**Background**

Wafer fabs move closed 300 mm wafer pods along rails under the ceiling. We need an overhead vehicle that carries one pod between stations beside the track, and the wheeled rack in which it is shipped and serviced.

**Goals**

- Carry one full pod of 10 kg (SEMI E47.1, underside to SEMI E57).
- Set it down at a station or fetch it in 10 s, within 2 mm.
- Keep a reserve of 1.2 against tipping on the rails.
- Travel at 3 m/s, accelerate at 1 m/s², pass curves of 550 mm radius and choose a branch within 0.5 s.
- Stop before obstacles, and survive an end stop at 1.5 m/s.

**Constraints**

- Track: two rails, 230 mm apart. At branches a 15 mm wide rib hangs over the middle, down to 145 mm above the running face. A code tape lies under the rail away from the stations.
- Power: 10 kHz feeder cables, 10 mm thick, 60 mm to each side of the middle on the straight, 50 and 80 mm under the running face. In curves they can be laid to suit.
- Stations don't move. Ledges as long as the pod hold its side edges, with 10 mm studs and a free lane 240 mm wide between them. The pod's datum plane lies there 585 mm under the running face, its wafer axis 630 mm from the track's middle.
- Vehicle: 950 mm long; 250 mm from the middle toward the stations, 400 mm away from them; 830 mm under the running face, 175 mm above.
- Rack: 1150 x 850 x 1550 mm, rolled by hand; 170 kg with the vehicle.
- Clean room at 20 to 25 °C. Nothing may shed onto the pod; surfaces are wiped with alcohol.
- 300 a year. A premium product: uptime outweighs price.
- We machine, fold, weld and assemble. Suppliers cast, forge, mould, extrude, spin, print, form plastics, cut gears, coat, and make electronics.

## Design

**A pod held out 630 mm from a vehicle that only rests on its rails**

The handover rules this design. The wheels stand on the rails and nothing holds them down. With the pod's axis 630 mm out and the front tyres' middle at 129 mm, a full pod pulls with 10 × 9.81 × 0.50 = 49 N m about those tyres, and the arm adds its own weight. For travel I allow about 95 kg for the hanging vehicle, so 105 kg with a pod.

I consider three ways to hand over. A hoist that grips the pod from above needs the same sideways stroke, and puts its drums and belts over the pod. A telescopic slide would need two stages of about 300 mm, each with some 100 mm of overlap; that fits the depth, but leaves long open rails under the pod. I choose a fork under the pod, on a two-link arm whose bearings and belts run inside closed links.

The links are 170 mm between axes. Halfway through the stroke the elbow stands straight out to the side: 170 + 72 mm of link end makes 242 mm, and the bay's wall is at 252.5 mm. Links 10 mm longer would all but touch it. Folded at 33°, the wrist lies 238 mm behind the track's middle, which calls for a hood at the back. A swing of 124° moves the fork 598 mm and brings the pod's axis to 633 mm.

A fixed 80-tooth pulley at the shoulder drives 40 teeth at the elbow, and 40 drive 80 at the wrist, so the fork keeps its heading with one motor. That motor works through 10:1 and 72:20, 36:1 in all. I limit the shoulder to 32 N m, because 32 / 0.0573 m already puts 558 N into the 15 mm drive belt, about what I expect its teeth to carry.

Wires led through the arm would be twisted by 248° at the elbow in every transfer. They run in an energy chain on a raised floor at the right, where the elbow never goes.

**Lifting only what must be lifted**

The lift sits on the wrist and raises only the fork: 8 mm up and 30 mm down, on two miniature rails and a 12 x 4 ball screw with a braked motor. Lifting the whole arm would mean moving the shoulder's bearing and drive too.

The pod stands on three 12 mm stainless pins in the secondary SEMI E57 positions. At travelling height its datum is 568 mm under the running face. I estimate 8.5 mm of sag at full reach with a pod and 3 mm without. Raised, the pod is then about 16 mm above its seat at the station, clear of the 10 mm studs. Lowered, the fork is 16 mm below; its pins reach 11 mm past the pod's underside, so 5 mm remains.

**Two trucks and a small gear case**

Two swivelling trucks, 376 mm apart, carry the body. In a 550 mm curve each turns asin(188/550) = 20°, and they have 22°. Four 74 mm side rollers on each truck run between the rails with 1 mm of play in all.

Only the left truck drives. At 3000 rpm a 125 mm wheel reaches 3 m/s with 6.5:1; I take about 5.5:1, for some speed in hand. In a single stage, the 32-tooth pinion that fits over the 19 mm motor shaft would need a gear of 175 mm, larger than the wheel and reaching below the rail plane. Two module 1 stages, 32:68 and 28:72, give 5.46:1 and 3.6 m/s. Rated thrust is 2.39 × 0.94 × 5.46 / 0.0625 = 196 N; 1 m/s² takes 105 N. With half the weight on the driven wheels, that asks for friction of 0.2, or about 0.25 in a forward start, when the hanging mass unloads this rear truck.

For branches, a bistable rotary solenoid throws a 58 mm roller on each truck 74 mm across, to one side of the rib or the other. It needs no current to stay there.

Power comes through two potted coils on ferrite E cores. Their slots are 17 mm high round the 10 mm cables.

**Stiff at the shoulder, light elsewhere**

The arm's moment enters the floor of the body. A flat plate as thin as the 7 mm web would have about a tenth of the ribs' stiffness, and one as thick as the ribs would be heavy. At 300 a year a sand-cast A356 base pays for its pattern: two 26 mm wide ribs rise to 30 mm above the underside and pass the shoulder on both sides. Most of what is bolted on stands on machined pads. A steel counterweight of 3.9 kg in the hood, 0.42 m behind the front tyres, adds 16 N m against tipping.

The gear case and its cover are sand cast too, with draft and machining stock, since a well for the motor and a closed gear room would waste much solid metal. Truck bases, frames, links and fork are milled from 6061; the top plate is pocketed to 4 mm. Gears are hobbed from 16MnCr5 and case-hardened. Liners, floors and guards are laser-cut and folded. The end covers and hood are vacuum-formed 3 mm ABS: injection tools for shells 650 mm high are hard to justify here, and forming asks only for draft and round corners.

The rack has two welded frames of 40 x 40 x 2 mm tube, tied by bolted channels. Folded 3 mm decks copy the track, so the vehicle is serviced standing on its own wheels. Stop plates, a top bar and a lock bar hold it for shipping.

I buy motors, drives, the planetary gearbox, bearings, guides, belts, screw, scanners, readers, chain and castors.

**Building it from the floor up**

The rack is welded, painted and bolted first. On the base plate go the shoulder, counterweight, end frames with their electrics, liners and floor. The arm grows upward: link, belt, lid, next link, then lift and fork. In each link the belt lies slack on a ledge while the lid's pulley comes down into it; the tensioner follows through a hole in the lid. Then come the roof with the pickup, the finished trucks, ceiling and covers. The vehicle rolls into the rack from one end.

**Check against the brief**

- Pod: met in width, with 464 mm between the guard pads for 430 mm. The label reader in the bay's rear left corner hangs to 516 mm above the body's underside; the pod's envelope tops out at 515 mm, and at 523 mm with the fork raised. It relies on the pod's shell being lower there than its top flange: to be tested with each pod; to take any pod within the envelope, the reader must move. Depth isn't settled: 190 mm behind its wafer axis the envelope ends level with the corner liners, and the screw heads there stand up to 4 mm further in. Unless the pod's rear corners are rounded enough, liners and posts must move back.
- Payload 10 kg: missed in travel, until the bay holds the pod down; sag to be tested.
- Station: reach met, 633 mm; height met if the sag is as estimated; lane met, with the fork 213 mm wide over its screws.
- 10 s and 2 mm: to be tested. Each station must be taught, because of the sag.
- Tipping reserve 1.2: about 1.35 by estimate, to be tested.
- Speed and the trucks' angle in the curve: met by calculation. Acceleration: met in thrust, 196 N for 105 N; the grip of 0.25 must still be measured on the buyer's rails.
- Branch: 63° at 210°/s takes 0.3 s; to be tested.
- Obstacles: from 3 m/s at 0.2 g it stops in 2.3 m, and the scanners at the front end see 4 m. The bumper stands 0.1 m ahead of them, so 1.6 m, or 0.5 s, remains for scanners and drive to react. Whether that is enough isn't shown, even on straight track: their delays must be added up before release, and the grip of about 0.3 that such a stop asks of the driven wheels must be measured. To be tested in curves.
- End stop: missed. The absorber takes 150 J and needs only ½ × 105 × 1.5² = 118 J, but over its 60 mm that means 2 kN, 35 mm above the rails, while the mass hangs some 0.35 m below them. Against these 750 N m the weight holds 105 × 9.81 × 0.188 = 194 N m, so the front truck lifts. The vehicle could leave its rails, so before release the absorber must move down to the mass's height, and the track's end stops with it, which the buyer has yet to agree to.
- Track and feeders: met in size on the straight, but the coils' power can't be worked out until the buyer names the feeders' current; the branch roller overlaps the rib by 11 mm. In a 550 mm curve the pickup runs 33 mm inside the track's middle. The inner feeders can follow it, but the outer ones would strike the hangers and the cable stays on the roof and must pass wide, so one coil has to feed the vehicle: to be tested. The pickup's edge also comes just under the inner rail, which may hang no lower than 25 mm under the running face there.
- Vehicle: met. 845 mm long with the bumper out; 226 mm toward the stations, 356 mm behind; 747 mm below and 157 mm above.
- Rack: met, 1014 x 746 x 1371 mm, on four swivel castors.
- Mass: 130 kg estimated; a tally of the pieces comes nearer 148 kg. Both are under 170 kg; to be weighed.
- Cleanliness: gears, belts and screw run behind covers, and a roof and ceiling lie between the trucks and the pod. Particle count to be tested. Alcohol can craze the acrylic reflector on the fork, which must be changed for a resistant one; the ABS, polycarbonate and paint are to be wiped in a trial.
- Cost: not costed.

Some weak spots remain. Nothing clamps the pod: its centre stands 48 mm inside the line between two pins and perhaps 145 mm above them, so it tips at about 0.33 g, and an end stop throws it against the guards. A pod could fall, so before release the bay must be made to hold it down in travel. A fixed stop under the ceiling can't do this: the fork's pod sensor passes there up to 544 mm above the body's underside, 21 mm higher than a raised pod, and the pins reach only 11 mm into the pod. It takes a catch that closes over the pod or grips it from below, and its place, its drive and its interlock with the travel drive have still to be worked out. The model has neither this nor the lowered absorber yet: nothing in its bay holds the pod down, and its absorber still sits 35 mm above the rails. The lift pushes with 430 N at rated torque, enough to tip the vehicle on a stuck pod, so I limit its torque to a tenth more than it takes to raise the fork and a full pod slowly. With about 6 kg for the fork, a stuck pod then adds 0.1 × 16 × 9.81 = 16 N to a full pod's weight, or 8 N m about the front tyres, where the estimated reserve of 1.35 leaves at least 0.35 × 49 = 17 N m. A crash of the fork can overload the arm's belts, so their timing must be checked afterwards. Changing one of the arm's belts means taking the arm apart, which costs uptime: the belts' life and the hours for a change have yet to be worked out.

design.py (build123d, millimetres) builds the pieces and their assembly, and ends with product, the parts list, where each made piece names the folder of its shop programs. Its other words: bodies: what moves as one, the first standing still; joins: how the copies of a body hold; joints: a tree, each at 0 in the pose drawn; stops: copies that meet at the end of a range; loops: pins that close a linkage; couples: gears, screws, belts and cables; order: each copy with the way it comes from, and how far; show: about six seconds of the product at work; along: threaded on before the wire is fixed; limbs: a latch, tab or flap that bends as part of its piece; carries: the load of its use; yearly: how many are made in a year; spec: the ratings, loads, sizes and flows of such a product; drives: what moves each axis; tools: tool points with their payload; harnesses: wires and cables with their ends, holds and runs, cut to length; tolerances: datums, sizes and fits that matter, by piece. Part 1 of 8:

FILE: design.py
"""Overhead FOUP transport vehicle with a side transfer fork, hanging in its shipping rack."""
import math
from collections import namedtuple
from functools import cache

from build123d import *


# ---- Rack. Its origin lies on the floor, midway between the four posts.
RAIL_Z = 1065  # the decks' top, on which the wheels run
RAIL_GAP = 230
RACK_SHIFT = 50  # the rack's middle lies behind the track's, to clear the rear hood
RACK_X, RACK_Y, POST_TOP = 490, 355, 1367
POST, POST_WALL, TUBE_R = 40, 2, 4
POST_X, POST_Y = RACK_X - POST, RACK_Y - POST  # the posts' inner faces
RACK_T = 3  # sheet of decks, channels and restraints
CASTOR_D = 100  # wheel diameter
CASTOR_W = 32  # tread width
CASTOR_H = 128  # total height, floor to plate top
CASTOR_PL = 100  # plate length
CASTOR_PW = 85  # plate width
CASTOR_PT = 3  # plate thickness
CASTOR_HX = 80  # bolt holes apart, along the plate's length
CASTOR_HY = 60  # bolt holes apart, along its width
CASTOR_HOLE = 9  # bolt hole
CASTOR_OFF = 38  # axle behind the swivel axis
CASTOR_HUB = 44  # hub length, between the fork's legs
CASTOR_AXLE = 10  # axle bolt
CASTOR_T = 2.5  # fork sheet thickness
CASTOR_RACE = 64  # diameter of the swivel bearing
CASTOR_RH = 10  # height of the swivel bearing
CASTOR_AT = (372, 250)
CASTOR_TURNS = (118, 97, 90, 90)
SOLE_T, SOLE_END = 6, 158
SOLE_TOP = CASTOR_H + SOLE_T
FOOT_X, FOOT_W = (422, 507), 60
TAB_T, CHANNEL_TAB_T = 4, 6
DECK_FACE, DECK_LIP, DECK_RIB_X = 55, 40, 484
CHANNEL_Z, CHANNEL_H, CHANNEL_W = 1237, 68, 27
TIE_X, TIE_HALF, TIE_H = (448, 502), 200, 25
GUIDE_BAR_Y, GUIDE_BAR_W, GUIDE_BAR_H = -58, 35, 28
STOP_X, STOP_H, STOP_HALF, STOP_TOP_HALF, STOP_FOOT = 381, 107, 295, 218, 35
STOP_WINDOWS = ((163, 37, 67), (50, 15, 62))  # y, lower and upper edge; 50 wide
STOP_PAD_Y, STOP_PAD_T = 44, 6
LOCK_BAR_Z, SPARE_TAB_Z = 496, 641
LOCK_BAR_BOLT = (433, -340)
RACK_TRAVEL = 70  # the length of rail to each side, once the stop plates are drawn back

# ---- Trucks. Each one's origin lies on its swivel axis, in the rail plane.
TRUCK_X, SWIVEL = 188, 22
BASE_Z = (2, 14)
TAIL_X, TAIL_Y = 176, 60
WHEEL_Y, WHEEL_W = 120, 18  # inner face, width
DRIVE_D, DRIVE_HUB_D, DRIVE_BOSS_D, DRIVE_HUB_W = 125, 110, 90, 30
IDLER_D, IDLER_HUB_D, IDLER_HOLES = 100, 86, (6, 28.5, 17)  # holes: count, radius, diameter
AXLE_Z, IDLER_Z = DRIVE_D / 2, IDLER_D / 2
AXLE_D, AXLE_BODY_D, AXLE_BEARING_Y, AXLE_BOSS_D, AXLE_BOSS_Y = 20, 24, 83, 54, 101
BUSH_D, BUSH_FLANGE = 28, (42, 4)
SIDE_ROLLER_AT, SIDE_ROLLER_D, SIDE_HUB_D, SIDE_ROLLER_Z, SIDE_ROLLER_W = (52, 77.5), 74, 64, -20, 16
SIDE_BEARING_Z, SIDE_LID_D, SIDE_LID_T, SIDE_LID_PCD = -16, 54, 3, 44
SIDE_WASHER_Z = SIDE_BEARING_Z - 6
CABLE_WINDOW, MOTOR_WINDOW = ((40, 76), (-30, 30)), ((-148, -98), (-58, -14))
TRUCK_TOP, CASE_TOP = 108, 107
CAST_STOCK, CAST_DRAFT, CAST_FILLET, CAST_WALL = 2.5, 1, 3, 8
CASE_X, CASE_Y, CASE_BACK_X, BULKHEAD_Y = (-43.5, 125.5), 80, 37, -29
BELL_X, BELL_Y = (54, 146), (-51, 7)  # the motor bell, wide enough on both sides to give its well a wall
MOTOR_SEAT_Y, MOTOR_WELL = -32, (82, 7)  # the motor's flange lies at the bottom of a well: square, corner radius
GEAR_COVER_X, GEAR_COVER_T, GEAR_COVER_CROWN, CASE_FOOT_TOP = (-42, 124), 7, -95, 25
GEAR_ROOM_Y, PINION_WAY, TUNNEL_MOUTH = -46, 40, 36
GEAR_MODULE, GEAR_BACKLASH, LAY_SEAT_D = 1, 0.08, 17
MOTOR_TEETH, LAY_TEETH, LAY_PINION_TEETH, AXLE_TEETH = 32, 68, 28, 72
LAY_X = GEAR_MODULE * (LAY_PINION_TEETH + AXLE_TEETH) / 2
MOTOR_X = LAY_X + GEAR_MODULE * (MOTOR_TEETH + LAY_TEETH) / 2
FIRST_STAGE_Y, SECOND_STAGE_Y = (-58, -47), (-78, -64)
PINION_TEETH_Y, LAY_TEETH_Y = (FIRST_STAGE_Y[0], FIRST_STAGE_Y[1] + 1), (SECOND_STAGE_Y[0] - 1, FIRST_STAGE_Y[0])
COVER_BEARING_Y, CASE_BEARING_Y = -82, -43
GASKET_T, PRY_SLOTS, PRY_SLOT = 0.5, (-8, 45), (14, 2, 20)  # slot in the cover's lower edge: width, depth, upper edge
CASE_FACE = GASKET_T - CASE_Y
TRAY_Y, TRAY_Z = -117, 16
BRUSH_Y, BRUSH_W, BRUSH_Z, BRUSH_FOOT = (56, 80, 100), 14, -12, 6  # where its foot, its head and its fibres begin
IDLER_CASE, IDLER_SEATS = (34, 84), (25, 24)  # seats: the axle's, front and rear
IDLER_BEARING_Z, IDLER_LAND = (1, 10), (8, 10)
SETTING_BLOCK_AT, SETTING_BLOCK = (-44, 65), (18, 14, 10)
KING_PIN_D, KING_PIN_END, KING_PIN_PITCH = 25, -97, 1.5
HANGER_D, HANGER_FLANGE, HANGER_BOLTS, HANGER_TOP = 56, 86, 24, -6
HANGER_FLANGE_T, HANGER_SPIGOT = 18, 2.5
HANGER_BEARING_Z = (-18, -84)

# ---- Branch gear, alike on both trucks, with the solenoid toward +x.
BRANCH_SHIFT, BRANCH_ROLLER_D, BRANCH_HUB_D, BRANCH_ROLLER_Z, BRANCH_ROLLER_W = 37, 58, 44, 138, 18
BRANCH_HUB_BODY = (48, 15)  # diameter and height inside the tyre
RAIL_PLATE_X, RAIL_PLATE_Y, RAIL_PLATE_TOP = 36, 98, 116
BUFFER_Y, STOP_BLOCK_Y, BUFFER_TOP = (67, 79), (82, 93), 132
CARRIAGE_Z, CARRIAGE_X, CARRIAGE_Y = (130, 136), 33, 27
BRANCH_BEARING_Z, ROLLER_CAP_Z, STUD_D, STUD_HEAD = 141, (153, 157), 17, (22, 2)
FOLLOWER_X, FOLLOWER_D, SOLENOID_X = 41, 13, 101
LEVER_Z, LEVER_W, LEVER_L, LEVER_SLOT = (118, 124), 22, 78, (50, FOLLOWER_D + 0.1)
LEVER_ANGLE = math.degrees(math.atan2(BRANCH_SHIFT, SOLENOID_X - FOLLOWER_X))
CHEEK_Y, CHEEK_T, CHEEK_END, CHEEK_LOW, BRIDGE_Z = 49, 10, 174, 56, (102, 108)
FLAG_HALF = 10
SLOT_SENSOR_AT = (-48, BRANCH_SHIFT + FLAG_HALF - 1.5)  # the flag cuts a beam only in the last 1.5 of the carriage's way
TRUCK_PLUG, TIE_BAND = (13, 9.6), (3.6, 1)  # length and square; width and thickness
CHEEK_SLOT, SENSOR_PLUG_X, SOLENOID_PLUG_X = ((90, 162), (29, 45)), 127, 145
BUMPER_Z, BUMPER_TIP, BUMPER_STROKE, BUMPER_COLLAR = 35, 284, 60, (68, 96)
END_PLATE_T, BUMPER_BOSS = 6, (24, 6)  # boss: half width, height
PLUNGER_D, PLUNGER_NECK, PLUNGER_HEAD = 20, (22, 10), (24, 14)  # neck and head: diameter, length

# ---- Body. Its origin lies under the track's middle, in the plane of the covers' underside.
BODY_DROP = 745
BODY_X, BODY_Y, BODY_H = 329, 203, 650
COVER_T, COVER_END_Y, COVER_DRAFT, COVER_R, CREASE_SLOPE = 3, 190, 1.75, 10, 60
COVER_SHIM = (4.3, 9, 0.5)  # fills the covers' play under each screw
BAY_UPPER_X, BAY_X, BAY_STEP_Z, SILL_X, SILL_Z, BAY_BACK = 232, 252.5, 420, 241, 47, 155
COVER_LEAN = math.degrees(math.atan2(BODY_Y - COVER_END_Y, BODY_X - BAY_UPPER_X))
BASE_PLATE_Z, TOP_PLATE_Z = (4, 12), (634, 646)
BASE_WEB, RIB_TOP, RIB_X, RIB_LEAN = 7, 34, 250, 7  # the cast base plate: its web; its ribs' top, their ends, and how far they close in there
MAIN_RIB, SPINE_RIB, HUB_ROOM, BOSS_D, BOSS_SLOPE = 26, 10, 67, 24, 60
WEIGHT_X, WEIGHT_Y, WEIGHT_T = (20, 130), (158, 262, 342), 20  # half widths of stem and bar; the stem's end, the bar's front and its back
FRAME_X, FRAME_Y = (254, 264), 188
FRAME_WINDOWS_Y, FRAME_WINDOWS_Z = ((-148, -20), (20, 148)), ((82, 250), (280, 406), (428, 550))
LANE_Y, LANE_WINDOW, MOTOR_WAY = 115, ((82, 158), (590, 626)), ((-25, 45), (570, 626))  # signals cross the roof at -y, power at +y
STAY_X, STAY_HALF, STAY_H, STAY_T, ROOF_SLOT, PICKUP_WAY = 255, 32, 54, 2, ((232, 252), 19), (-124, 20)
FAN_AT, FAN_PLATE, STOP_BUTTON_AT = (-295, -155, 580), (42, 8), (295, 580)  # plate: half height, thickness
REAR_POST_X, REAR_POST_Y = (199, 219), (156.5, 196.5)
LINER_T, CORNER_X, CEILING_Z, FLOOR_Z = 1.5, 197, 592.5, 37
BOX_X, BOX_Z = 102, 87  # the raised floor on the right
HOOD_Y, HOOD_TOP, HOOD_BULGE = 268, 602, (180, 24, 352, 356)  # bulge: half width, bottom, top, depth
UPPER_TRIM_Z, LOWER_TRIM_Z, TRIM_SCREW_AT = 600, 38, (187, 26)
LAMP_Z, LAMP_X, LAMP_H = 631, (294, 318), 12
KEY_SWITCH_AT, FITTING_HOLE = (-295, 520), 16.2
GRILLE_AT, VENT_COUNT, VENT_PITCH, VENT_D = (-235.5, 542.5), (21, 28), (4, 3.5), 2.4  # the perforation's lower right hole; columns and rows
GRILLE_SEAM, LAMP_LAND = (538.5, 1.2, 0.5), (289, 617)  # the groove under it: height, width, depth; the corner of the plain patch round the lamp
INTAKE_X, INTAKE_Z = (-315, -241), (546, 631)
DUCT_WALL, DUCT_FLOOR, DUCT_GAP = 1.5, 2, 0.6
NOSE_Z, NOSE_Y, NOSE_DRAFT = (286, 366), -216, 1.2  # the right cover's swelling over the side scanner
SCANNER_X, SCANNER_D, SCANNER_H, SCANNER_BACK = 344, 70, 62, 45
HANDLE_AT = (85, 533)
HANDLE_D, HANDLE_H, HANDLE_R = 14, 40, 16  # its bar, the height of its middle and its bends
PICKUP_HALF, PICKUP_SPINE, PICKUP_CORES, CORE_W, CORE_Y = 106, (40, 68), 7, 30, 76  # the narrow spine leaves the cable slots 29 deep over the coils, for the feeders' bow in a curve
SHIELD_T = 2
FORMER_T, FORMER_R, FORMER_DRAFT, FORMER_FILLET = 2, 6.2, 1, 1  # the coil former's wall, and its half opening round the cores' legs
TROUGH, WINDING_TOP, FORMER_H = (FORMER_T, FORMER_T + 12), 17, 19  # out from that opening, and up from the cores' backs
CORE_BACK, COIL_LEAD_X, COIL_TAIL = PICKUP_SPINE[0] / 2 + 8, -119, 5
PICKUP_GUARD_X, PICKUP_GUARD_Y, PICKUP_GUARD_FOOT = 136, (38, 54), 16
PANEL_T = 2
TRACK_READER_AT, TRACK_READER = (110, 150), (48, 40, 21)  # on the roof, under the code tape on the rear rail's underside
LEAF_SENSOR, HOME_SENSOR, FLAT_SENSOR_HOLES = (30, 10, 6), (30, 18, 10), (-10, -2)  # flat inductive sensors: length, width, height
HOME_AT, HOME_BRACKET_T = (-128, 185, 388), 2  # 3 behind the arch's left leg when the arm is folded
READER_AT, READER, READER_TILT, READER_HOLES = (-191.5, 118, 550.5), (37, 30, 68), 25, 22  # its middle; width, depth, height; how far it looks down; its screws' distance
READER_PLATE_Y, READER_SHEET, CRADLE_X, CRADLE_Z = 144, 2, (READER_AT[0] + READER[0] / 2, -155), (541, 581)
# Sockets: plug, place, the way out and the way of the row
READER_SOCKET, LINK_SOCKET, LAMP_SOCKET = ("JST XH 4", (6, READER[1] / 2, -14), "+y", "+x"), ("JST PH 4", (0, -194, TOP_PLATE_Z[0] + 1), "-z", "+x"), ("JST PH 2", (0, 0, -6), "-z", "+x")
TRACK_SOCKET = ("JST PH 4", (TRACK_READER_AT[0] - 15, TRACK_READER_AT[1], TOP_PLATE_Z[1]), "-z", "+y")

# ---- Transfer arm. Heights are the body's; each arm's x runs from its inner to its outer axis.
SHOULDER_Y, ARM_L, ARM_FOLD, ARM_SWING = -47, 170, 33, 124
SHOULDER_R, ELBOW_R, WRIST_R = 80, 72, 77
ARM_Z, ARM_H, ARM_FLOOR, ARM_WALL, LID_T, LID_STEP = (41, 87), 37, 5, 9, 6, 2
LID_Z = tuple(z + ARM_H for z in ARM_Z)
BELT_PITCH, BELT_LAND, BELT_BACK = 5, 0.572, 1.168  # HTD 5M
LARGE_TEETH, SMALL_TEETH, HUB_TEETH, ARM_PINION_TEETH, LIFT_TEETH = 80, 40, 72, 20, 16
GROOVE_R, GROOVE_DEPTH, PULLEY_FLANGE = 1.6, 2.16, (5, 1.5)  # flange: over the teeth's diameter, thickness
LIFT_BELT_W, PULLEY_H, DRIVE_BELT_Z, DRIVE_BELT_W = 9, 10, 16.5, 15
ARM_BELT_W, ARM_PULLEY_H, SUN_FLANGE_T, JOINT_SCREW_SINK = 15, 16, 1, 6  # the upper arm's belt bears half the shoulder's torque on its small pulley
PULLEY_Z = tuple(z + 6.5 for z in ARM_Z)
SUN_SCREW_SEAT, ELBOW_POST_TOP = (PULLEY_Z[0] + 9.5, PULLEY_Z[1] + 10.5), PULLEY_Z[1] + 4
LID_BOSS_D, LID_BOSS_H = 108, 2  # the outer joint's bearing lies so much deeper in the lid, above the belt
RING_TOP = tuple(z + LID_BOSS_H for z in LID_Z)
ARM_PINION_TEETH_Z, HUB_TEETH_Z = (DRIVE_BELT_Z + 1, DRIVE_BELT_Z + DRIVE_BELT_W), (DRIVE_BELT_Z - 0.5, DRIVE_BELT_Z + DRIVE_BELT_W - 1)
SHOULDER_BEARING_Z, RING_LAND, SPIGOT_H, HUB_SPIGOT, HUB_NECK = 14, 62, 3, 74, 104
ELBOW_POST_D, ELBOW_POST_PCD, POST_BORE, JOINT_BORE = 31, 24, 17, 32
ECCENTRIC_THROW, ECCENTRIC_HEAD, ECCENTRIC_FOOT, ACCESS_D = 3.5, (19, 5), 1.5, 37
ARM_ECCENTRIC_FOOT, ARM_ECCENTRIC_HEAD = 0.5, 3.5
ECCENTRIC_TURN, ACCESS_SHIFT = 30, 0.8  # a link's taut belt has its roller so far past mid throw; the lid's hole lies so far off the roller, toward its screw
BELT_LEDGE, TIMING_HOLE = 20, (4, 50)  # ledge: beyond the outer axis; hole: diameter, radius
ARM_DRIVE_X, ARM_DRIVE_Z, ARM_PINION_TOP = 294.5, 54, 39.5
WRIST_Y = SHOULDER_Y + 2 * ARM_L * math.cos(math.radians(ARM_FOLD))

# ---- Lift and fork. The origin lies on the wrist axis, in the plane of the fork's top.
FORK_Z, FORK_X, FORK_TIP, FORK_T, FORK_TIP_R = 170, 103, -454, 8, 14
LIFT_DROP, LIFT_RISE = 30, 8  # down and up from the height at which it travels
POD_Y = -273  # the wafers' axis; a SEMI E47.1 pod reaches 166 before it and up to 190 behind, and has 5 more each way to centre in
PIN_D, POD_Z, REST_H = 12, 7, 8  # the pod's datum plane lies at POD_Z, 13 under the pins' tips, and its underside 2 higher, clear of rests and sensors
PIN_SEAT = (8, 4)  # diameter, depth
PIN_APEX, PIN_FLANK_R, PIN_BLEND_R = 14.5, 15, 2  # SEMI E57: a 90 degree groove rests on the flanks with its apex so far over the datum
PINS = ((-92, POD_Y - 64), (92, POD_Y - 64), (0, POD_Y + 96))  # SEMI E57 kinematic coupling, secondary pins
BACK_Y, BACK_TOP, BACK_R = (-70, -58), 272, 35
WRIST_PLATE_Z, COLUMN_Y, COLUMN_X, SHELF_Z = (-37, -27), (-42, -30), 72, (150, 168)
LIFT_RAIL_X, LIFT_RAIL_Z, LIFT_RAIL_L, LIFT_BLOCK_Z = 50, 65, 160, (42, 112)
LIFT_SCREW_Y, LIFT_MOTOR_X, LIFT_NUT_Z = -8, 50, 90
MOTOR_LEDGE, MOTOR_SLOT, RETAINER = 8, 1, (42, 2)  # slot: the motor slides so far each way to tighten its belt; retainer: diameter, thickness
LIFT_COVER_X, LIFT_COVER_Y, BELT_HOOD_Y, BELT_HOOD_Z = COLUMN_X + 2, 40, (-30, 16), 190  # hood: the room over the lift's belt
GUARD_Z, GUARD_T, GUARD_X, GUARD_KNEE, GUARD_TIP = (198, 238), 3, 238, (143, -150), -273
ARCH_X, ARCH_TOP, ARCH_SHOULDER, ARCH_CROWN, ARCH_T = 132, 361, 291, 54, 5
ARCH_STEP_Z = 262  # above it the face is set back by 1
POD_SENSOR_Z = 327
LEAF_X, LEAF_Y, LEAF_Z = 28, (-190, FORK_TIP + 1), 11
LEAF_POCKET, LEAF_SENSOR_AT, LEAF_LANE = 2, (10, LEAF_Y[0] - 117), 29  # lane: the x at which its lead leaves the fork
LEAF_GROOVE = (*[(LEAF_SENSOR_AT[0], y) for y in (LEAF_SENSOR_AT[1] + 20, LEAF_SENSOR_AT[1] + 36, -115)], (LEAF_LANE, -90), (LEAF_LANE, COLUMN_Y[0]))
CHANNEL_X, CHANNELS_Y = (29, 42), ((-425, -273), (-258, -205))  # open right through, on both sides of the leaf
PAD_X, PAD_Y, ROD_AT, ROD_D = (50, 85), (FORK_TIP + 1, -388), (-448.5, 14), 5
REST_X, REST_W, REST_Y, REST_STEP, REST_WINDOW = 69.5, 27, (-369, -359, -351), 2, (30, (-386, -349))  # y: the step's front, the crest's front and its back; window: width, span
REST_FOOT = (32, -318, 4)  # let into the fork from below: width, back, thickness
PAD_PIN, PAD_PIN_AT, SIDE_GUIDE_Y = (4, 40), (77, -394, 4.5), (-464, -360)
ROD_POST_X, ROD_POST_Y, ROD_POST_TOP, ROD_END_D = (58, 68), (PAD_Y[0], -444), 19, 4
LEAD_COVER_X, LEAD_COVER_Y, HEEL_PLATE, FORK_SHEET = (81, FORK_X - 0.5), (-299.5, -158), (30, (-155, -77)), 0.8
JIG_HOLES = ((26, -167), (74, -168), (74, -177))
CROSS_BAR_X, CROSS_BAR_Z, CROSS_BAR_T = 174, (14, 46), 2
ANTENNA_X, ANTENNA_Z, ANTENNA_SLIT_Z = (-91, -69), (12, 83), 66
ANTENNA_BACK = BACK_Y[1] + 3
SEAT_SENSORS = ((93, -320, 1), (37, -184, -1))  # the screw's place, and the way along y in which the sensor lies from it
SEAT_LEAD, WIRE_GROOVE, TOP_GROOVE_X, GROOVE_DROP, GROOVE_FORK = 12, (77, 6, 3.5), 87, (-184, -164), -145  # groove: x, width, depth
ANTENNA_LEAD, FORK_BOARD_Z, SEAT_SOCKET_X, ANTENNA_SOCKET_X = (-86, 74), 242, (61, 51), 41

# ---- Energy chain. It lies on the raised floor, turns up in the rear hood and ends under the fork's right cable arm.
CHAIN_X, CHAIN_W, CHAIN_H, CHAIN_WALL, CHAIN_BAR = 145, 33, 19, 4, 2
CHAIN_PITCH, CHAIN_LINKS, CHAIN_R, CHAIN_PIN, CHAIN_PLAY = 20, 29, 38, 6, 0.2
CHAIN_FIXED_Y, CHAIN_MOVING_Y = -120, 8  # its end pins, on the body and on the fork
CHAIN_BRACKET_L, CHAIN_TIE, CHAIN_SCREW_AT, CHAIN_WAY = 40, 19, (8.3, 33), 51  # from an end pin: the bracket's end, its tie bridge, its screws, and the wires' hole
CHAIN_SEAT_W, CHAIN_TRAY_END, WIRE_BUSH = 38, 295, (9.5, 12.7, 16, 1.5, 5)  # bush: bore, body, flange, the flange's height, length
CHAIN_BEND = math.degrees(2 * math.asin(CHAIN_PITCH / 2 / CHAIN_R))

# ---- Bought units
BALL_BEARINGS = {"6000": (10, 26, 8), "6002": (15, 32, 9), "6003": (17, 35, 10), "6004": (20, 42, 12), "6005": (25, 47, 12), "6203": (17, 40, 12), "6804": (20, 32, 7), "6900": (10, 22, 6)}
BEARING_GRIP = 0.01  # k5 on a shaft, N7 in a bore
PRESS, SLIP = 0.04, 0.04  # what a shaft is over or under its hole
Circlip = namedtuple("Circlip", "thickness groove slot width lug")
CIRCLIPS = {40: Circlip(1.75, 42.5, 1.85, 3.9, 5.8), 42: Circlip(1.75, 44.5, 1.85, 4.1, 5.9)}  # DIN 472
Key = namedtuple("Key", "width shaft span")
AXLE_KEY, LAY_KEY = Key(6, AXLE_BODY_D, (-79, -65)), Key(5, LAY_SEAT_D, (-57.5, -47.5))  # DIN 6885 A
RING_BORE, RING_D, RING_H, RING_ROLLERS, RING_INNER_PCD, RING_OUTER_PCD = 35, 95, 15, 66, 45, 83  # bolted crossed roller bearing
Servo = namedtuple("Servo", "square bolts hole spigot spigot_h flange shaft shaft_l key length")
TRAVEL_SERVO, TRAVEL_STATOR, ENCODER_CAP = Servo(80, 90, 6.6, 70, 3, 8, 19, 35, 6, 150), 46, 16  # lengths with the brake; of the square stator case; of the cap
TRAVEL_OUTLET = (18, (4, 24))  # how far its cable box stands out, and its span across
ARM_SERVO = Servo(60, 70, 5.5, 50, 3, 7.5, 14, 30, 5, 116)
LIFT_SERVO = Servo(40, 46, 4.5, 30, 2.5, 5, 8, 25, 3, 117)
GEARBOX, GEARBOX_STAGE = Servo(60, 70, 5.5, 50, 7, 6, 16, 37, 5, 78), 30  # its one stage lies so far behind the flange
Guide = namedtuple("Guide", "rail_w rail_h pitch hole head sink height gap width length along across")
BRANCH_GUIDE = Guide(24, 8.5, 40, 4.5, 8, 4.5, 14, 3.4, 40, 60.4, 28, 28)
LIFT_GUIDE = Guide(15, 10, 40, 3.5, 6, 4.5, 16, 4, 32, 42.1, 20, 25)
BRANCH_RAIL_L, GUIDE_CAP = 134, 7
FAN_S, FAN_T, FAN_P, FAN_HOLE, FAN_FLANGE, FAN_BORE, FAN_HUB, FAN_BLADES, FAN_ARM = 60, 25, 50, 4.3, 4, 57, 31, 7, 3
SADDLE, TIE_BASE = (15, 9.5, 6.5), (12.5, 12.5, 3.5)  # mounts for cable ties: length, width, height
GEAR_JOURNAL, PINION_SOCKET = BALL_BEARINGS["6900"][0] + BEARING_GRIP, (MOTOR_SEAT_Y - 5, MOTOR_SEAT_Y - TRAVEL_SERVO.shaft_l + 1)
LAY_BEARING_SEAT = BALL_BEARINGS["6900"][1] + 0.02  # H7: the layshaft comes out with its bearings, and the cover slides off them
WAVE_WASHER = (17.8, 21.6, 0.3, 1.2)  # behind the layshaft's bearing in the cover: inside, outside, sheet, fitted height (2.06 free)

# ---- Where the modules stand
RACK = Pos(0, RACK_SHIFT, 0)
HALF_TURN = Rot(0, 0, 180)
RACK_SIDES = [RACK, RACK * HALF_TURN]
DRIVE_TRUCK, IDLER_TRUCK = Pos(-TRUCK_X, 0, RAIL_Z), Pos(TRUCK_X, 0, RAIL_Z)
TRUCKS = [DRIVE_TRUCK * HALF_TURN, IDLER_TRUCK]
CARRIAGES = [Pos(0, -BRANCH_SHIFT, 0) * truck for truck in TRUCKS]
LEVERS = [truck * Pos(SOLENOID_X, 0, 0) * Rot(0, 0, 180 + side * LEVER_ANGLE) for truck, side in zip(TRUCKS, (-1, 1))]
LEVER_HUBS = [LEVERS[0] * HALF_TURN, LEVERS[1]]  # each shaft's flat faces the front
BODY = Pos(0, 0, RAIL_Z - BODY_DROP)
SHOULDER = BODY * Pos(0, SHOULDER_Y, 0)
UPPER_ARM = SHOULDER * Rot(0, 0, 90 + ARM_FOLD)
ELBOW = UPPER_ARM * Pos(ARM_L, 0, 0)
FOREARM = ELBOW * Rot(0, 0, -2 * ARM_FOLD)
WRIST = BODY * Pos(0, WRIST_Y, 0)
FORK = WRIST * Pos(0, 0, FORK_Z)
FACING = {"+z": Rot(0, 0, 0), "-z": Rot(180, 0, 0), "+x": Rot(0, 90, 0), "-x": Rot(0, -90, 0), "+y": Rot(-90, 0, 0), "-y": Rot(90, 0, 0)}
ARM_DRIVE = BODY * Pos(ARM_DRIVE_X, SHOULDER_Y, ARM_DRIVE_Z) * FACING["-z"]
GEARBOX_INPUT = ARM_DRIVE * Rot(0, 0, 90)
AXLE = DRIVE_TRUCK * Pos(0, 0, AXLE_Z)
LIFT_AXIS = FORK * Pos(0, LIFT_SCREW_Y, 0)
LIFT_MOTOR = LIFT_AXIS * Pos(LIFT_MOTOR_X, 0, SHELF_Z[1] - 8) * Rot(0, 0, 90)
LIFT_PULLEYS = [LIFT_AXIS * Pos(0, 0, SHELF_Z[1] + 6), LIFT_MOTOR * Pos(0, 0, 27) * FACING["-z"]]
TURNS = (Location(), HALF_TURN)
TRUCK_FRONTS = (1, -1)  # the side of each truck's own y that faces the front
FAN = Pos(*FAN_AT) * FACING["-y"]
HOME_SEAT, LEAF_SENSOR_SEAT = Pos(*HOME_AT) * FACING["-y"], Pos(*LEAF_SENSOR_AT, -LEAF_POCKET) * Rot(0, 0, -90)
BRANCH_STOPS = [truck * turn for truck in TRUCKS for turn in TURNS]
SCANNER_SEATS = [Pos(SCANNER_X, -212, 326) * FACING["+y"], Pos(SCANNER_X, -10, 565), Pos(SCANNER_X, 60, 76) * FACING["-z"]]
SCANNERS = [BODY * seat for seat in SCANNER_SEATS]
DRIVE_WHEELS = [DRIVE_TRUCK * Pos(0, side * WHEEL_Y, AXLE_Z) * FACING[way] for side, way in ((-1, "-y"), (1, "+y"))]
IDLER_WHEELS = [IDLER_TRUCK * Pos(0, side * WHEEL_Y, IDLER_Z) * FACING[way] for side, way in ((-1, "-y"), (1, "+y"))]
CHAIN_SEATS = [Pos(CHAIN_X, CHAIN_FIXED_Y, BOX_Z + CHAIN_H / 2) * HALF_TURN, Pos(CHAIN_X, CHAIN_MOVING_Y, CROSS_BAR_Z[1] - CROSS_BAR_T - CHAIN_H / 2) * FACING["-z"]]
CHAIN_ENDS = [BODY * CHAIN_SEATS[0], FORK * CHAIN_SEATS[1]]
READER_SEAT = Pos(*READER_AT) * Rot(READER_TILT, 0, 0)


def both(value, about=0):
    return (about - value, about + value)


def grid(xs, ys, zs):
    """Every combination of the given coordinates."""
    xs, ys, zs = (v if isinstance(v, (tuple, list)) else (v,) for v in (xs, ys, zs))
    return [(x, y, z) for x in xs for y in ys for z in zs]


def polar(radius, angle):
    return (radius * math.cos(math.radians(angle)), radius * math.sin(math.radians(angle)))


def bolt_circle(pcd, count, z, start=0):
    return [(*polar(pcd / 2, start + 360 * k / count), z) for k in range(count)]


def lid_pattern(inner_r, outer_r, z):
    """Screws along the middle of an arm's wall."""
    a, b = (r - math.ceil(ARM_WALL / 2) for r in (inner_r, outer_r))
    ends = [(*polar(a, t), z) for t in (95, 150, 210, 265)] + [(ARM_L + polar(b, t)[0], polar(b, t)[1], z) for t in (-85, -30, 30, 85)]
    return ends + grid(ARM_L / 2, both((a + b) / 2), z)


def pitch_radius(teeth):
    return teeth * BELT_PITCH / (2 * math.pi)


def chain_turns(reach=0, lift=0):
    """The angle at each pin of the energy chain, from its fixed end: level runs, and an even bend between them."""
    span = CHAIN_ENDS[1].position - CHAIN_ENDS[0].position + Vector(0, SHOULDER_Y + polar(2 * ARM_L, ARM_FOLD + reach)[0] - WRIST_Y, lift)
    lying, bent = CHAIN_LINKS / 2, 180 / CHAIN_BEND
    for _ in range(60):
        slopes = [180 * min(max((k - lying) / bent, 0), 1) for k in range(CHAIN_LINKS)]
        y, z = map(sum, zip(*[polar(CHAIN_PITCH, slope) for slope in slopes]))
        lying, bent = lying + (span.Y - y) / (2 * CHAIN_PITCH), bent + (span.Z - z) / CHAIN_PITCH
    return [b - a for a, b in zip([0, *slopes], slopes)]


def chain_links():
    links, pin = [], CHAIN_ENDS[0] * HALF_TURN
    for turn in chain_turns():
        links.append(pin * Rot(turn, 0, 0))
        pin = links[-1] * Pos(0, CHAIN_PITCH, 0)
    return links


class BeltDrive:
    """A toothed belt round two pulleys, the first at the origin and the second on +x. With a length, a roller on its back presses the run at +y in until it is taut."""

    def __init__(self, first, second, distance, length=None, roller_x=0):
        self.pulleys = (Vector(0, 0), pitch_radius(first)), (Vector(distance, 0), pitch_radius(second))
        self.lay(self.pulleys)
        if length:
            radius = BALL_BEARINGS["6003"][1] / 2 + BELT_BACK
            low, high = 0, pitch_radius(first) + (pitch_radius(second) - pitch_radius(first)) * roller_x / distance + radius
            while high - low > 1e-4:
                self.roller = Vector(roller_x, (low + high) / 2)
                self.lay((self.pulleys[0], (self.roller, -radius), self.pulleys[1]))
                low, high = (self.roller.Y, high) if self.length > length else (low, self.roller.Y)
        self.teeth = round(self.length / BELT_PITCH)
        self.step = self.length / self.teeth
        grooves = [self.point(k * self.step, 0) - centre for k, (centre, _) in zip((0, math.ceil(self.spans[-3][0] / self.step)), self.pulleys)]
        self.first_groove, self.second_groove = (math.degrees(math.atan2(v.Y, v.X)) for v in grooves)

    def lay(self, wheels):
        """The pitch line, clockwise from where it leaves the first pulley, as spans: start, length, centre, radius, angle, and whether it wraps."""
        pairs = list(zip(wheels, wheels[1:] + wheels[:1]))
        angles = [math.atan2((b - a).Y, (b - a).X) + math.acos((ra - rb) / (b - a).length) for (a, ra), (b, rb) in pairs]
        self.spans, self.length = [], 0
        for ((a, ra), (b, rb)), angle, onward in zip(pairs, angles, angles[1:] + angles[:1]):
            run, wrap = math.sqrt((b - a).length ** 2 - (ra - rb) ** 2), rb * (angle - onward) % (math.tau * abs(rb))
            self.spans += [(self.length, run, a, ra, angle, False), (self.length + run, wrap, b, rb, angle, True)]
            self.length += run + wrap

    def point(self, s, h):
        """The point s along the pitch line, and h outside it."""
        s %= self.length
        start, _, centre, radius, angle, wraps = [span for span in self.spans if span[0] <= s][-1]
        return centre + Vector(radius + h, 0 if wraps else start - s).rotate(Axis.Z, math.degrees(angle - wraps * (s - start) / radius))

    def section(self):
        tooth = ((-1.3, 0), (-0.55, 1.7), (0.55, 1.7), (1.3, 0))
        inside = [self.point(k * self.step + u, -BELT_LAND - depth) for k in range(self.teeth) for u, depth in tooth]
        backs = [([self.point(start + u * length, BELT_BACK) for u in (0, 0.5, 1)], wraps) for start, length, *_, wraps in self.spans]
        return Face(Wire([Edge.make_three_point_arc(*points) if wraps else Edge.make_line(*points[::2]) for points, wraps in backs]), [Wire.make_polygon(inside)])


SHOULDER_BELT = BeltDrive(HUB_TEETH, ARM_PINION_TEETH, ARM_DRIVE_X, 830, 165)
ARM_BELT = BeltDrive(LARGE_TEETH, SMALL_TEETH, ARM_L, 660, 84)
LIFT_BELT = BeltDrive(LIFT_TEETH, LIFT_TEETH, LIFT_MOTOR_X)
GROOVE_TURNS = {"Shoulder hub": SHOULDER_BELT.first_groove - 90 - ARM_FOLD, "Shoulder sun": ARM_BELT.first_groove + 90 + ARM_FOLD, "Elbow pulley": ARM_BELT.second_groove + 2 * ARM_FOLD,
                "Elbow sun": 180 - 2 * ARM_FOLD - ARM_BELT.second_groove, "Wrist pulley": 270 - ARM_FOLD - ARM_BELT.first_groove}
ARM_BELT_SEATS = (Pos(0, 0, PULLEY_Z[0]), Pos(ARM_L, 0, PULLEY_Z[1]) * HALF_TURN)
# The forearm's belt lies upside down, so that both tensioners are open from above at full reach
ARM_TENSIONER_SEATS = [seat * Pos(ARM_BELT.roller.X, side * ARM_BELT.roller.Y, 0) * Rot(0, 0, -side * ECCENTRIC_TURN) for seat, side in zip(ARM_BELT_SEATS, (1, -1))]
ARM_TENSIONERS = [arm * seat for arm, seat in zip((UPPER_ARM, FOREARM), ARM_TENSIONER_SEATS)]
SHOULDER_TENSIONER = SHOULDER * Pos(SHOULDER_BELT.roller) * Pos(0, 0, BASE_PLATE_Z[1] + ECCENTRIC_FOOT)
SIDE_ROLLERS = [truck * Pos(*p) for truck in TRUCKS for p in grid(both(SIDE_ROLLER_AT[0]), both(SIDE_ROLLER_AT[1]), 0)]
CASE_DOWELS, COVER_DOWELS, GREASE_PLUG_AT = ((-28, 66), (95, -64)), ((-35, 88), (92, 26)), (45.5, 86)

# ---- Screws: standard, thread, length, the way the head faces, the points under the heads or washers, and the modules that have them
CAP, BUTTON, SUNK, HEX, GRUB, STANDOFF = "ISO4762", "ISO7380", "ISO10642", "ISO4017", "ISO4026", "hexagon standoff, male and female,"
CROSS_SUNK = "ISO7046"
SUNK_HEAD = {SUNK: 2.24, CROSS_SUNK: 1.86}  # in thread diameters
PITCH = {3: 0.5, 4: 0.7, 5: 0.8, 6: 1, 8: 1.25, 10: 1.5}
CLEARANCE = {3: 3.4, 4: 4.5, 5: 5.5, 6: 6.6, 8: 9, 10: 11}
TAP_DRILL = {3: 2.5, 4: 3.3, 5: 4.2, 6: 5, 8: 6.8, 10: 8.5}
WASHER = {5: (5.3, 10, 1), 6: (6.4, 12, 1.6), 8: (8.4, 16, 1.6), 10: (10.5, 20, 2)}  # ISO 7089
CAP_HEAD = {3: 5.5, 4: 7, 5: 8.5, 6: 10, 8: 13, 10: 16}
KEY_SIZE = {3: 2.5, 4: 3, 5: 4, 6: 5, 8: 6, 10: 8}
STUD_L = 6  # of a standoff
CLINCH_NUTS = {4: (5.4, 7.9, 2), 6: (8.7, 11, 4)}  # shank, body, height
Screws = namedtuple("Screws", "standard d length way points modules")
MOTOR_BOLT = TRAVEL_SERVO.bolts / 8 ** 0.5
FLOOR_POSTS = ((-228, 138), (-228, -19), (-118, -19), (-228, -75), (-118, -62), (0, -150), (85, 138))
BOX_POSTS = ((224, 129), (224, -27), (224, -59), (224, -160), (116, 129), (116, -160))
CEILING_POSTS = [(x, y) for x in both(120) for y in both(140)]
PANEL_X = FRAME_X[1] + PANEL_T
# Electrical units on the panels: side, y, z of the middle, then width, height, depth
UNITS = {"Travel drive": (-1, 70, 400, 170, 168, 55), "Supply converter": (-1, -110, 400, 98, 160, 38), "Contactor": (-1, -38, 362, 36, 76, 44),
         "Arm drive": (1, 98, 318, 170, 168, 40), "Lift drive": (1, -70, 327, 130, 150, 40)}
# Their sockets: unit, plug, top (1) or bottom (-1), height over the panel, and y
UNIT_SOCKETS = {
    "travel in": ("Travel drive", "Mini-Fit 2x2", -1, 16, 60), "travel out": ("Travel drive", "Mini-Fit 2x2", -1, 28, 125), "travel bus": ("Travel drive", "JST XH 6", 1, 44, -3),
    "travel motor": ("Travel drive", "Mini-Fit 2x3", 1, 26, 15), "travel encoder": ("Travel drive", "JST XH 4", 1, 26, 40),
    "converter in": ("Supply converter", "Mini-Fit 2x2", -1, 18, -105), "converter": ("Supply converter", "JST VH 2", 1, 18, -105), "contactor": ("Contactor", "JST XH 4", 1, 14, -38),
    "arm in": ("Arm drive", "Mini-Fit 2x2", 1, 16, 130), "arm out": ("Arm drive", "Mini-Fit 2x2", 1, 31, 60), "arm bus": ("Arm drive", "JST XH 6", 1, 13, 95), "bus out": ("Arm drive", "JST XH 6", 1, 31, 28),
    "arm motor": ("Arm drive", "Micro-Fit 2x3", -1, 28, 70), "arm encoder": ("Arm drive", "JST XH 4", -1, 28, 35),
    "lift in": ("Lift drive", "Mini-Fit 2x2", 1, 31, -50), "lift bus": ("Lift drive", "JST XH 6", 1, 31, -18),
    "lift motor": ("Lift drive", "Micro-Fit 2x3", -1, 16, -122), "lift encoder": ("Lift drive", "JST XH 4", -1, 16, -98),
}
PLUGS = {"Mini-Fit 2x2": (9.6, 9.6, 9), "Mini-Fit 2x3": (13.8, 9.6, 9), "Micro-Fit 2x3": (9.9, 6.9, 6), "JST VH 2": (7.9, 8.5, 7),
         "JST XH 4": (12.3, 5.7, 5), "JST XH 6": (17.3, 5.7, 5), "JST PH 2": (5.8, 4.5, 4.5), "JST PH 4": (9.8, 4.5, 4.5)}  # along the row, across it, deep
BOARD_T, BOARD_R, BOARD_HOLE, BOARD_LIFT, UNIT_FOOT = 1.6, 2, 3.2, 8, 3
# Headers with pegs, on the boards' top edges: x, the pegs' distance apart and from the edge
PEGGED_HEADERS = {"Power board": {"J2": (105, 8.4, 6.6)}, "Control board": {"J2": (-74, 19.7, 4.6), "J3": (-46, 10.7, 4.6), "J4": (-19, 7.7, 4.6), "J10": (13, 4.7, 4.6)}, "Fork board": {}}
EARTH_AT, LUG_T, LUG_TIP, LUG_PITCH, EARTH_NUT = (-FRAME_X[1], 174, 195), 0.8, 17, 12, (4, 7, 3.2)
LOCK_WASHER = (4.3, 8, 0.5)  # DIN 6798 A, pressed flat
EARTH, LUG_Z = BODY * Pos(*EARTH_AT) * FACING["-x"], LOCK_WASHER[2] + EARTH_NUT[2]
BAFFLE_T, BAFFLE_X, BAFFLE_Y, BAFFLE_Z, BAFFLE_RIM = 1, COVER_T + 1 - BODY_X, 155, (22, 80), 10
CHOKE_AT, CHOKE_D, CHOKE_H = (-FRAME_X[1] - BAFFLE_T, -85, 53), 56, 28
RECTIFIER_AT, RECTIFIER, RECTIFIER_HOLES, RECTIFIER_POLES = (CHOKE_AT[0], 42, CHOKE_AT[2]), (25.4, 38, 12, 2), 30.2, (12.7, 15)  # SOT-227: width, length, height, base
RECTIFIER_SEAT = Pos(*RECTIFIER_AT) * FACING["-x"]
# Boards on standoffs: the plane that carries each, width, height
BOARDS = {"Power board": (Plane((-PANEL_X, 0, 156), (0, -1, 0), (-1, 0, 0)), 260, 140), "Control board": (Plane((PANEL_X, -38, 480), (0, 1, 0), (1, 0, 0)), 200, 100),
          "Fork board": (Plane((0, BACK_Y[1], FORK_BOARD_Z), (-1, 0, 0), (0, 1, 0)), 150, 40)}
# Mounts for cable ties: the piece that carries each and its module, the place, the way it faces, the way of the bundle and its diameter
Mount = namedtuple("Mount", "host module at way along d")

SADDLES = {
    **{f"{lane} {k + 1}": Mount("Top plate", BODY, (x, y, TOP_PLATE_Z[0]), "-z", "+x", d)
       for lane, y, sizes in (("signal lane", -LANE_Y, (7, 7, 7, 8, 8)), ("power lane", LANE_Y, (10, 7, 7, 7, 7))) for k, (x, d) in enumerate(zip((-212, -120, 0, 120, 212), sizes))},
    **{name: Mount("Top plate", BODY, (x, y, TOP_PLATE_Z[0]), "-z", along, d)
       for name, x, y, along, d in (("coil leads", -120, 42, "+y", 9), ("cross lane 1", 45, -44, "+y", 3.5), ("cross lane 2", 45, 44, "+y", 3.5), ("rear lane 1", -55, 178, "+x", 3), ("rear lane 2", -140, 178, "+x", 3),
                                    ("track lead", 55, 178, "+x", 3), ("link lead", 55, -170, "+x", 3), ("drive lane", -243, -70, "+y", 5), ("idler lane", 243, -70, "+y", 5))},
    "left signals": Mount("Left end frame", BODY, (-FRAME_X[1], -LANE_Y, 562), "-x", "+z", 6),
    "left power": Mount("Left end frame", BODY, (-FRAME_X[1], 150, 574), "-x", "+z", 10),
    **{f"left power {k + 1}": Mount("Left end frame", BODY, (-FRAME_X[1], 171, z), "-x", "+z", 10) for k, z in enumerate((500, 420, 340, 298))},
    "right power": Mount("Right end frame", BODY, (FRAME_X[1], LANE_Y, 562), "+x", "+z", 7),
    **{f"right front {k + 1}": Mount("Right end frame", BODY, (FRAME_X[1], -153, z), "+x", "+z", d) for k, (z, d) in enumerate(((70, 4), (170, 4), (280, 2.5), (395, 2.5)))},
    "right middle": Mount("Right end frame", BODY, (FRAME_X[1], 5, 150), "+x", "+z", 4),
    **{f"floor {k + 1}": Mount("Base plate", BODY, (x, -143, BASE_PLATE_Z[1]), "+z", "+x", 4) for k, x in enumerate((180, 225))},
    "wrist": Mount("Wrist plate", FORK, (48, 0, WRIST_PLATE_Z[1]), "+z", "+x", 4),
    **{name: Mount("Back plate", FORK, (side * WIRE_GROOVE[0], BACK_Y[1], z), "+y", "+z", 2.5) for name, side, z in (("left back 2", -1, 165), ("right back 1", 1, 55), ("right back 2", 1, 165))},
    "fork feed": Mount("Back plate", FORK, (95, BACK_Y[1], 190), "+y", "+z", 3),
    **{f"{truck} truck": Mount(f"{truck.title()} truck base", at, (88, 19 * front, BASE_Z[1]), "+z", "+x", 4.5) for truck, at, front in zip(("drive", "idler"), TRUCKS, TRUCK_FRONTS)},
    **{f"motor {k + 1}": Mount("Drive truck base", TRUCKS[0], (*p, BASE_Z[0]), "-z", "+x", 10) for k, p in enumerate(((-64, -27), (0, -40)))},
    "idler sensors": Mount("Idler truck base", TRUCKS[1], (-47, 4, BASE_Z[1]), "+z", "+y", 3),
}
TIE_BASES = {
    "left panel": Mount("Left panel-1", BODY, (-PANEL_X, -38, 465), "-x", "+z", 3),
    **{f"link {k + 1}": Mount("Left panel-1", BODY, (-PANEL_X, y, 275), "-x", "+y", 6) for k, y in enumerate((125, 15, -75))},
    "stop lead": Mount("Left panel-1", BODY, (-PANEL_X, 75, 503), "-x", "+y", 2),
    **{f"right panel {k + 1}": Mount("Right panel-1", BODY, (PANEL_X, 5, z), "+x", "+z", 4) for k, z in enumerate((370, 265))},
    "arm feed": Mount("Right panel-1", BODY, (PANEL_X, 122, 480), "+x", "+z", 7),
    **{f"home lead {k + 1}": Mount("Left corner liner-1", BODY, (1 - CORNER_X, 186, z), "+x", "+z", 2.5) for k, z in enumerate((445, 570))},
    "antenna lead": Mount("Back plate-1", FORK, (-92, BACK_Y[1], 135), "+y", "+z", 1.5),
    "left back 1": Mount("Tag antenna-1", FORK, (-WIRE_GROOVE[0], ANTENNA_BACK, 55), "+y", "+z", 2.5),
    **{f"leaf lead {k + 1}": Mount("Back plate-1", FORK, (LEAF_LANE, BACK_Y[1], z), "+y", "+z", 2) for k, z in enumerate((13, 139.5))},
    "cable guide": Mount("Cable guide-1", FORK, (140, BACK_Y[1], 105), "+y", "+z", 3),
    "arch": Mount("Sensor arch-1", FORK, (100, BACK_Y[0] - 1 + ARCH_T, 294), "+y", "+x", 3),
    "drive sensors": Mount("Rail plate-1", TRUCKS[0], (0, -87, TRUCK_TOP), "-z", "+x", 3),
    "solenoid side": Mount("Solenoid case-1", TRUCKS[0], (SOLENOID_X - 22, -12, 68), "-x", "+y", 3),
    "encoder lead": Mount("Drive truck base-1", TRUCKS[0], (MOTOR_WINDOW[0][0], -41, sum(BASE_Z) / 2), "+x", "+z", 4.4),
}


def heading(way):
    """An axis by its name."""
    return (FACING[way] * Pos(0, 0, 1)).position


def mount_seat(mount):
    return Plane(mount.at, heading(mount.along), heading(mount.way)).location


def board_pattern(name):
    width, height = BOARDS[name][1:]
    return [p[:2] for p in grid([*both(width / 2 - 5), *[0] * (width > 160)], both(height / 2 - 5), 0)]


def board_holes(name, lift):
    return [tuple(BOARDS[name][0].from_local_coords((*p, lift))) for p in board_pattern(name)]


def unit_holes(side):
    return [p for s, y, z, w, h, _ in UNITS.values() if s == side for p in grid(side * (PANEL_X + UNIT_FOOT), y, both(h / 2 - 5, z))]


SCREWS = {  # on the vehicle they go in with medium thread locker, which is not listed as a join
    "Castor bolt": Screws(HEX, 8, 12, "-z", grid([s * x for s in (-1, 1) for x in both(CASTOR_HX / 2, CASTOR_AT[0])], both(CASTOR_HY / 2, -CASTOR_AT[1]), CASTOR_H - CASTOR_PT), RACK_SIDES),
    "Side channel bolt": Screws(BUTTON, 8, 10, "+x", grid(RACK_X, both(POST_Y - 30), both(14, CHANNEL_Z + CHANNEL_H / 2)), RACK_SIDES),
    "Tie bolt": Screws(HEX, 6, 16, "+z", grid(both(12, sum(TIE_X) / 2), both(SOLE_END + 24), SOLE_TOP), RACK_SIDES),
    "Guide bar screw": Screws(CAP, 6, 8, "-z", grid(both(474), (GUIDE_BAR_Y + 12, GUIDE_BAR_Y + 27), CHANNEL_Z - RACK_T), [RACK]),
    "Stop plate bolt": Screws(CAP, 6, 10, "+z", grid(STOP_X + 22, both(STOP_HALF - 20), RAIL_Z + RACK_T), RACK_SIDES),
    "Lock bar bolt": Screws(CAP, 6, 8, "+z", grid(both(LOCK_BAR_BOLT[0]), LOCK_BAR_BOLT[1], LOCK_BAR_Z + RACK_T), [RACK]),
    "Fork clamp screw": Screws(CAP, 6, 16, "+z", grid(both(16), -342, LOCK_BAR_Z + 2 * RACK_T), [RACK]),
    "Side roller screw": Screws(BUTTON, 10, 35, "-z", grid(both(SIDE_ROLLER_AT[0]), both(SIDE_ROLLER_AT[1]), SIDE_WASHER_Z), TRUCKS),  # in a curve its head passes over the pickup
    "Roller lid screw": Screws(SUNK, 3, 8, "+z", bolt_circle(SIDE_LID_PCD, 4, SIDE_ROLLER_W), [roller * Pos(0, 0, SIDE_ROLLER_Z) for roller in SIDE_ROLLERS]),
    "Hanger screw": Screws(CAP, 8, 30, "-z", grid([s * x for s in (-1, 1) for x in both(HANGER_BOLTS, TRUCK_X)], both(HANGER_BOLTS), TOP_PLATE_Z[0]), [BODY]),  # torqued from the bay
    "Gear case bolt": Screws(CAP, 10, 25, "+z", grid(-54, both(48), CASE_FOOT_TOP) + [(137, -65, CASE_FOOT_TOP), (158, -14, CASE_FOOT_TOP)], [DRIVE_TRUCK]),
    "Gear cover screw": Screws(CAP, 6, 20, "-y", grid((-30, 19, 66, 112), 1.5 - CASE_Y - GEAR_COVER_T, 100.5) + grid((22, 67), 1.5 - CASE_Y - GEAR_COVER_T, 25), [DRIVE_TRUCK]),
    "Tray screw": Screws(CAP, 6, 20, "-y", grid((-32, 112), -CASE_Y - GEAR_COVER_T - 1.5, 29), [DRIVE_TRUCK]),
    "Brush screw": Screws(CAP, 4, 16, "-z", grid(0, (BRUSH_Y[0] + 6, BRUSH_Y[1] - 7), BASE_Z[0] - BRUSH_FOOT), [DRIVE_TRUCK]),
    "Travel motor screw": Screws(CAP, 6, 16, "+y", grid(both(MOTOR_BOLT, MOTOR_X), MOTOR_SEAT_Y + TRAVEL_SERVO.flange, both(MOTOR_BOLT, AXLE_Z)), [DRIVE_TRUCK]),
    "Idler housing bolt": Screws(CAP, 8, 25, "+z", grid(both(45), both(36), CASE_FOOT_TOP + 1), [IDLER_TRUCK]),
    "Setting block screw": Screws(CAP, 6, 20, "+z", grid(SETTING_BLOCK_AT[0], both(SETTING_BLOCK_AT[1]), BASE_Z[1] + SETTING_BLOCK[2]), [IDLER_TRUCK]),
    "Axle cap screw": Screws(CAP, 4, 12, "+z", grid(both(5.5), 0, 20), IDLER_WHEELS),
    "Rail plate screw": Screws(CAP, 5, 10, "+z", grid(both(27), both(56), TRUCK_TOP + 2.5), TRUCKS),
    "Branch rail screw": Screws(CAP, 4, 10, "+z", grid(0, (-60, -20, 20, 60), RAIL_PLATE_TOP + BRANCH_GUIDE.rail_h - BRANCH_GUIDE.sink), TRUCKS),
    "Stop block screw": Screws(CAP, 4, 18, "+z", grid(both(24), both(sum(STOP_BLOCK_Y) / 2), BUFFER_TOP - 4), TRUCKS),
    "Buffer screw": Screws(CAP, 3, 14, "+y", grid(both(31.5), STOP_BLOCK_Y[1], BUFFER_TOP - 7), BRANCH_STOPS),
    "Pinion set screw": Screws(GRUB, 4, 5, "-x", [(-TRAVEL_SERVO.shaft / 2 - 5, (PINION_SOCKET[0] + PINION_TEETH_Y[1]) / 2, 0)], [AXLE * Pos(MOTOR_X, 0, 0)]),
    "Input set screw": Screws(GRUB, 4, 5, "-x", [(-ARM_SERVO.shaft / 2 - 5, 0, 15 - GEARBOX.length)], [GEARBOX_INPUT]),
    "Arm pinion set screw": Screws(GRUB, 4, 4, "-x", [(-GEARBOX.shaft / 2 - 4, 0, ARM_PINION_TOP - 4)], [SHOULDER * Pos(ARM_DRIVE_X, 0, 0)]),
    "Pulley set screw": Screws(GRUB, 3, 5, "-x", [(-LIFT_SERVO.shaft / 2 - 5, 0, 6.5)], LIFT_PULLEYS),
    "Carriage screw": Screws(CAP, 3, 6, "+z", grid(both(BRANCH_GUIDE.across / 2), both(BRANCH_GUIDE.along / 2), CARRIAGE_Z[0] + 2.8), CARRIAGES),
    "Roller cap screw": Screws(CROSS_SUNK, 5, 12, "+z", [(0, 0, ROLLER_CAP_Z[1])], CARRIAGES),
    "Sensor flag screw": Screws(CAP, 3, 8, "-x", grid(-CARRIAGE_X - 1, both(5), sum(CARRIAGE_Z) / 2), CARRIAGES),
    "Slot sensor screw": Screws(CAP, 3, 8, "+z", grid(SLOT_SENSOR_AT[0], both(SLOT_SENSOR_AT[1] - 9), RAIL_PLATE_TOP + 2), TRUCKS),
    "Cheek screw": Screws(CAP, 5, 16, "-z", grid((100, 160), both(CHEEK_Y), BASE_Z[0] + 5.5), TRUCKS),
    "Bridge screw": Screws(CAP, 5, 16, "+z", grid((85, 114), both(CHEEK_Y), BRIDGE_Z[1]), TRUCKS),
    "End plate screw": Screws(CAP, 5, 14, "+x", grid(CHEEK_END + END_PLATE_T, both(CHEEK_Y), (29, 49)), TRUCKS),
    "Solenoid screw": Screws(SUNK, 4, 12, "+z", [(SOLENOID_X + x, y, z) for x, y, z in bolt_circle(34, 3, BRIDGE_Z[1])], TRUCKS),
    "Lever screw": Screws(CAP, 3, 12, "+y", [(0, 15.5, sum(LEVER_Z) / 2)], LEVER_HUBS),
    "Base plate screw": Screws(SUNK, 6, 20, "-z", grid(both(sum(FRAME_X) / 2), (-170, -125, 120, 170), BASE_PLATE_Z[0]) + grid(both(209), (167, 186), BASE_PLATE_Z[0]), [BODY]),
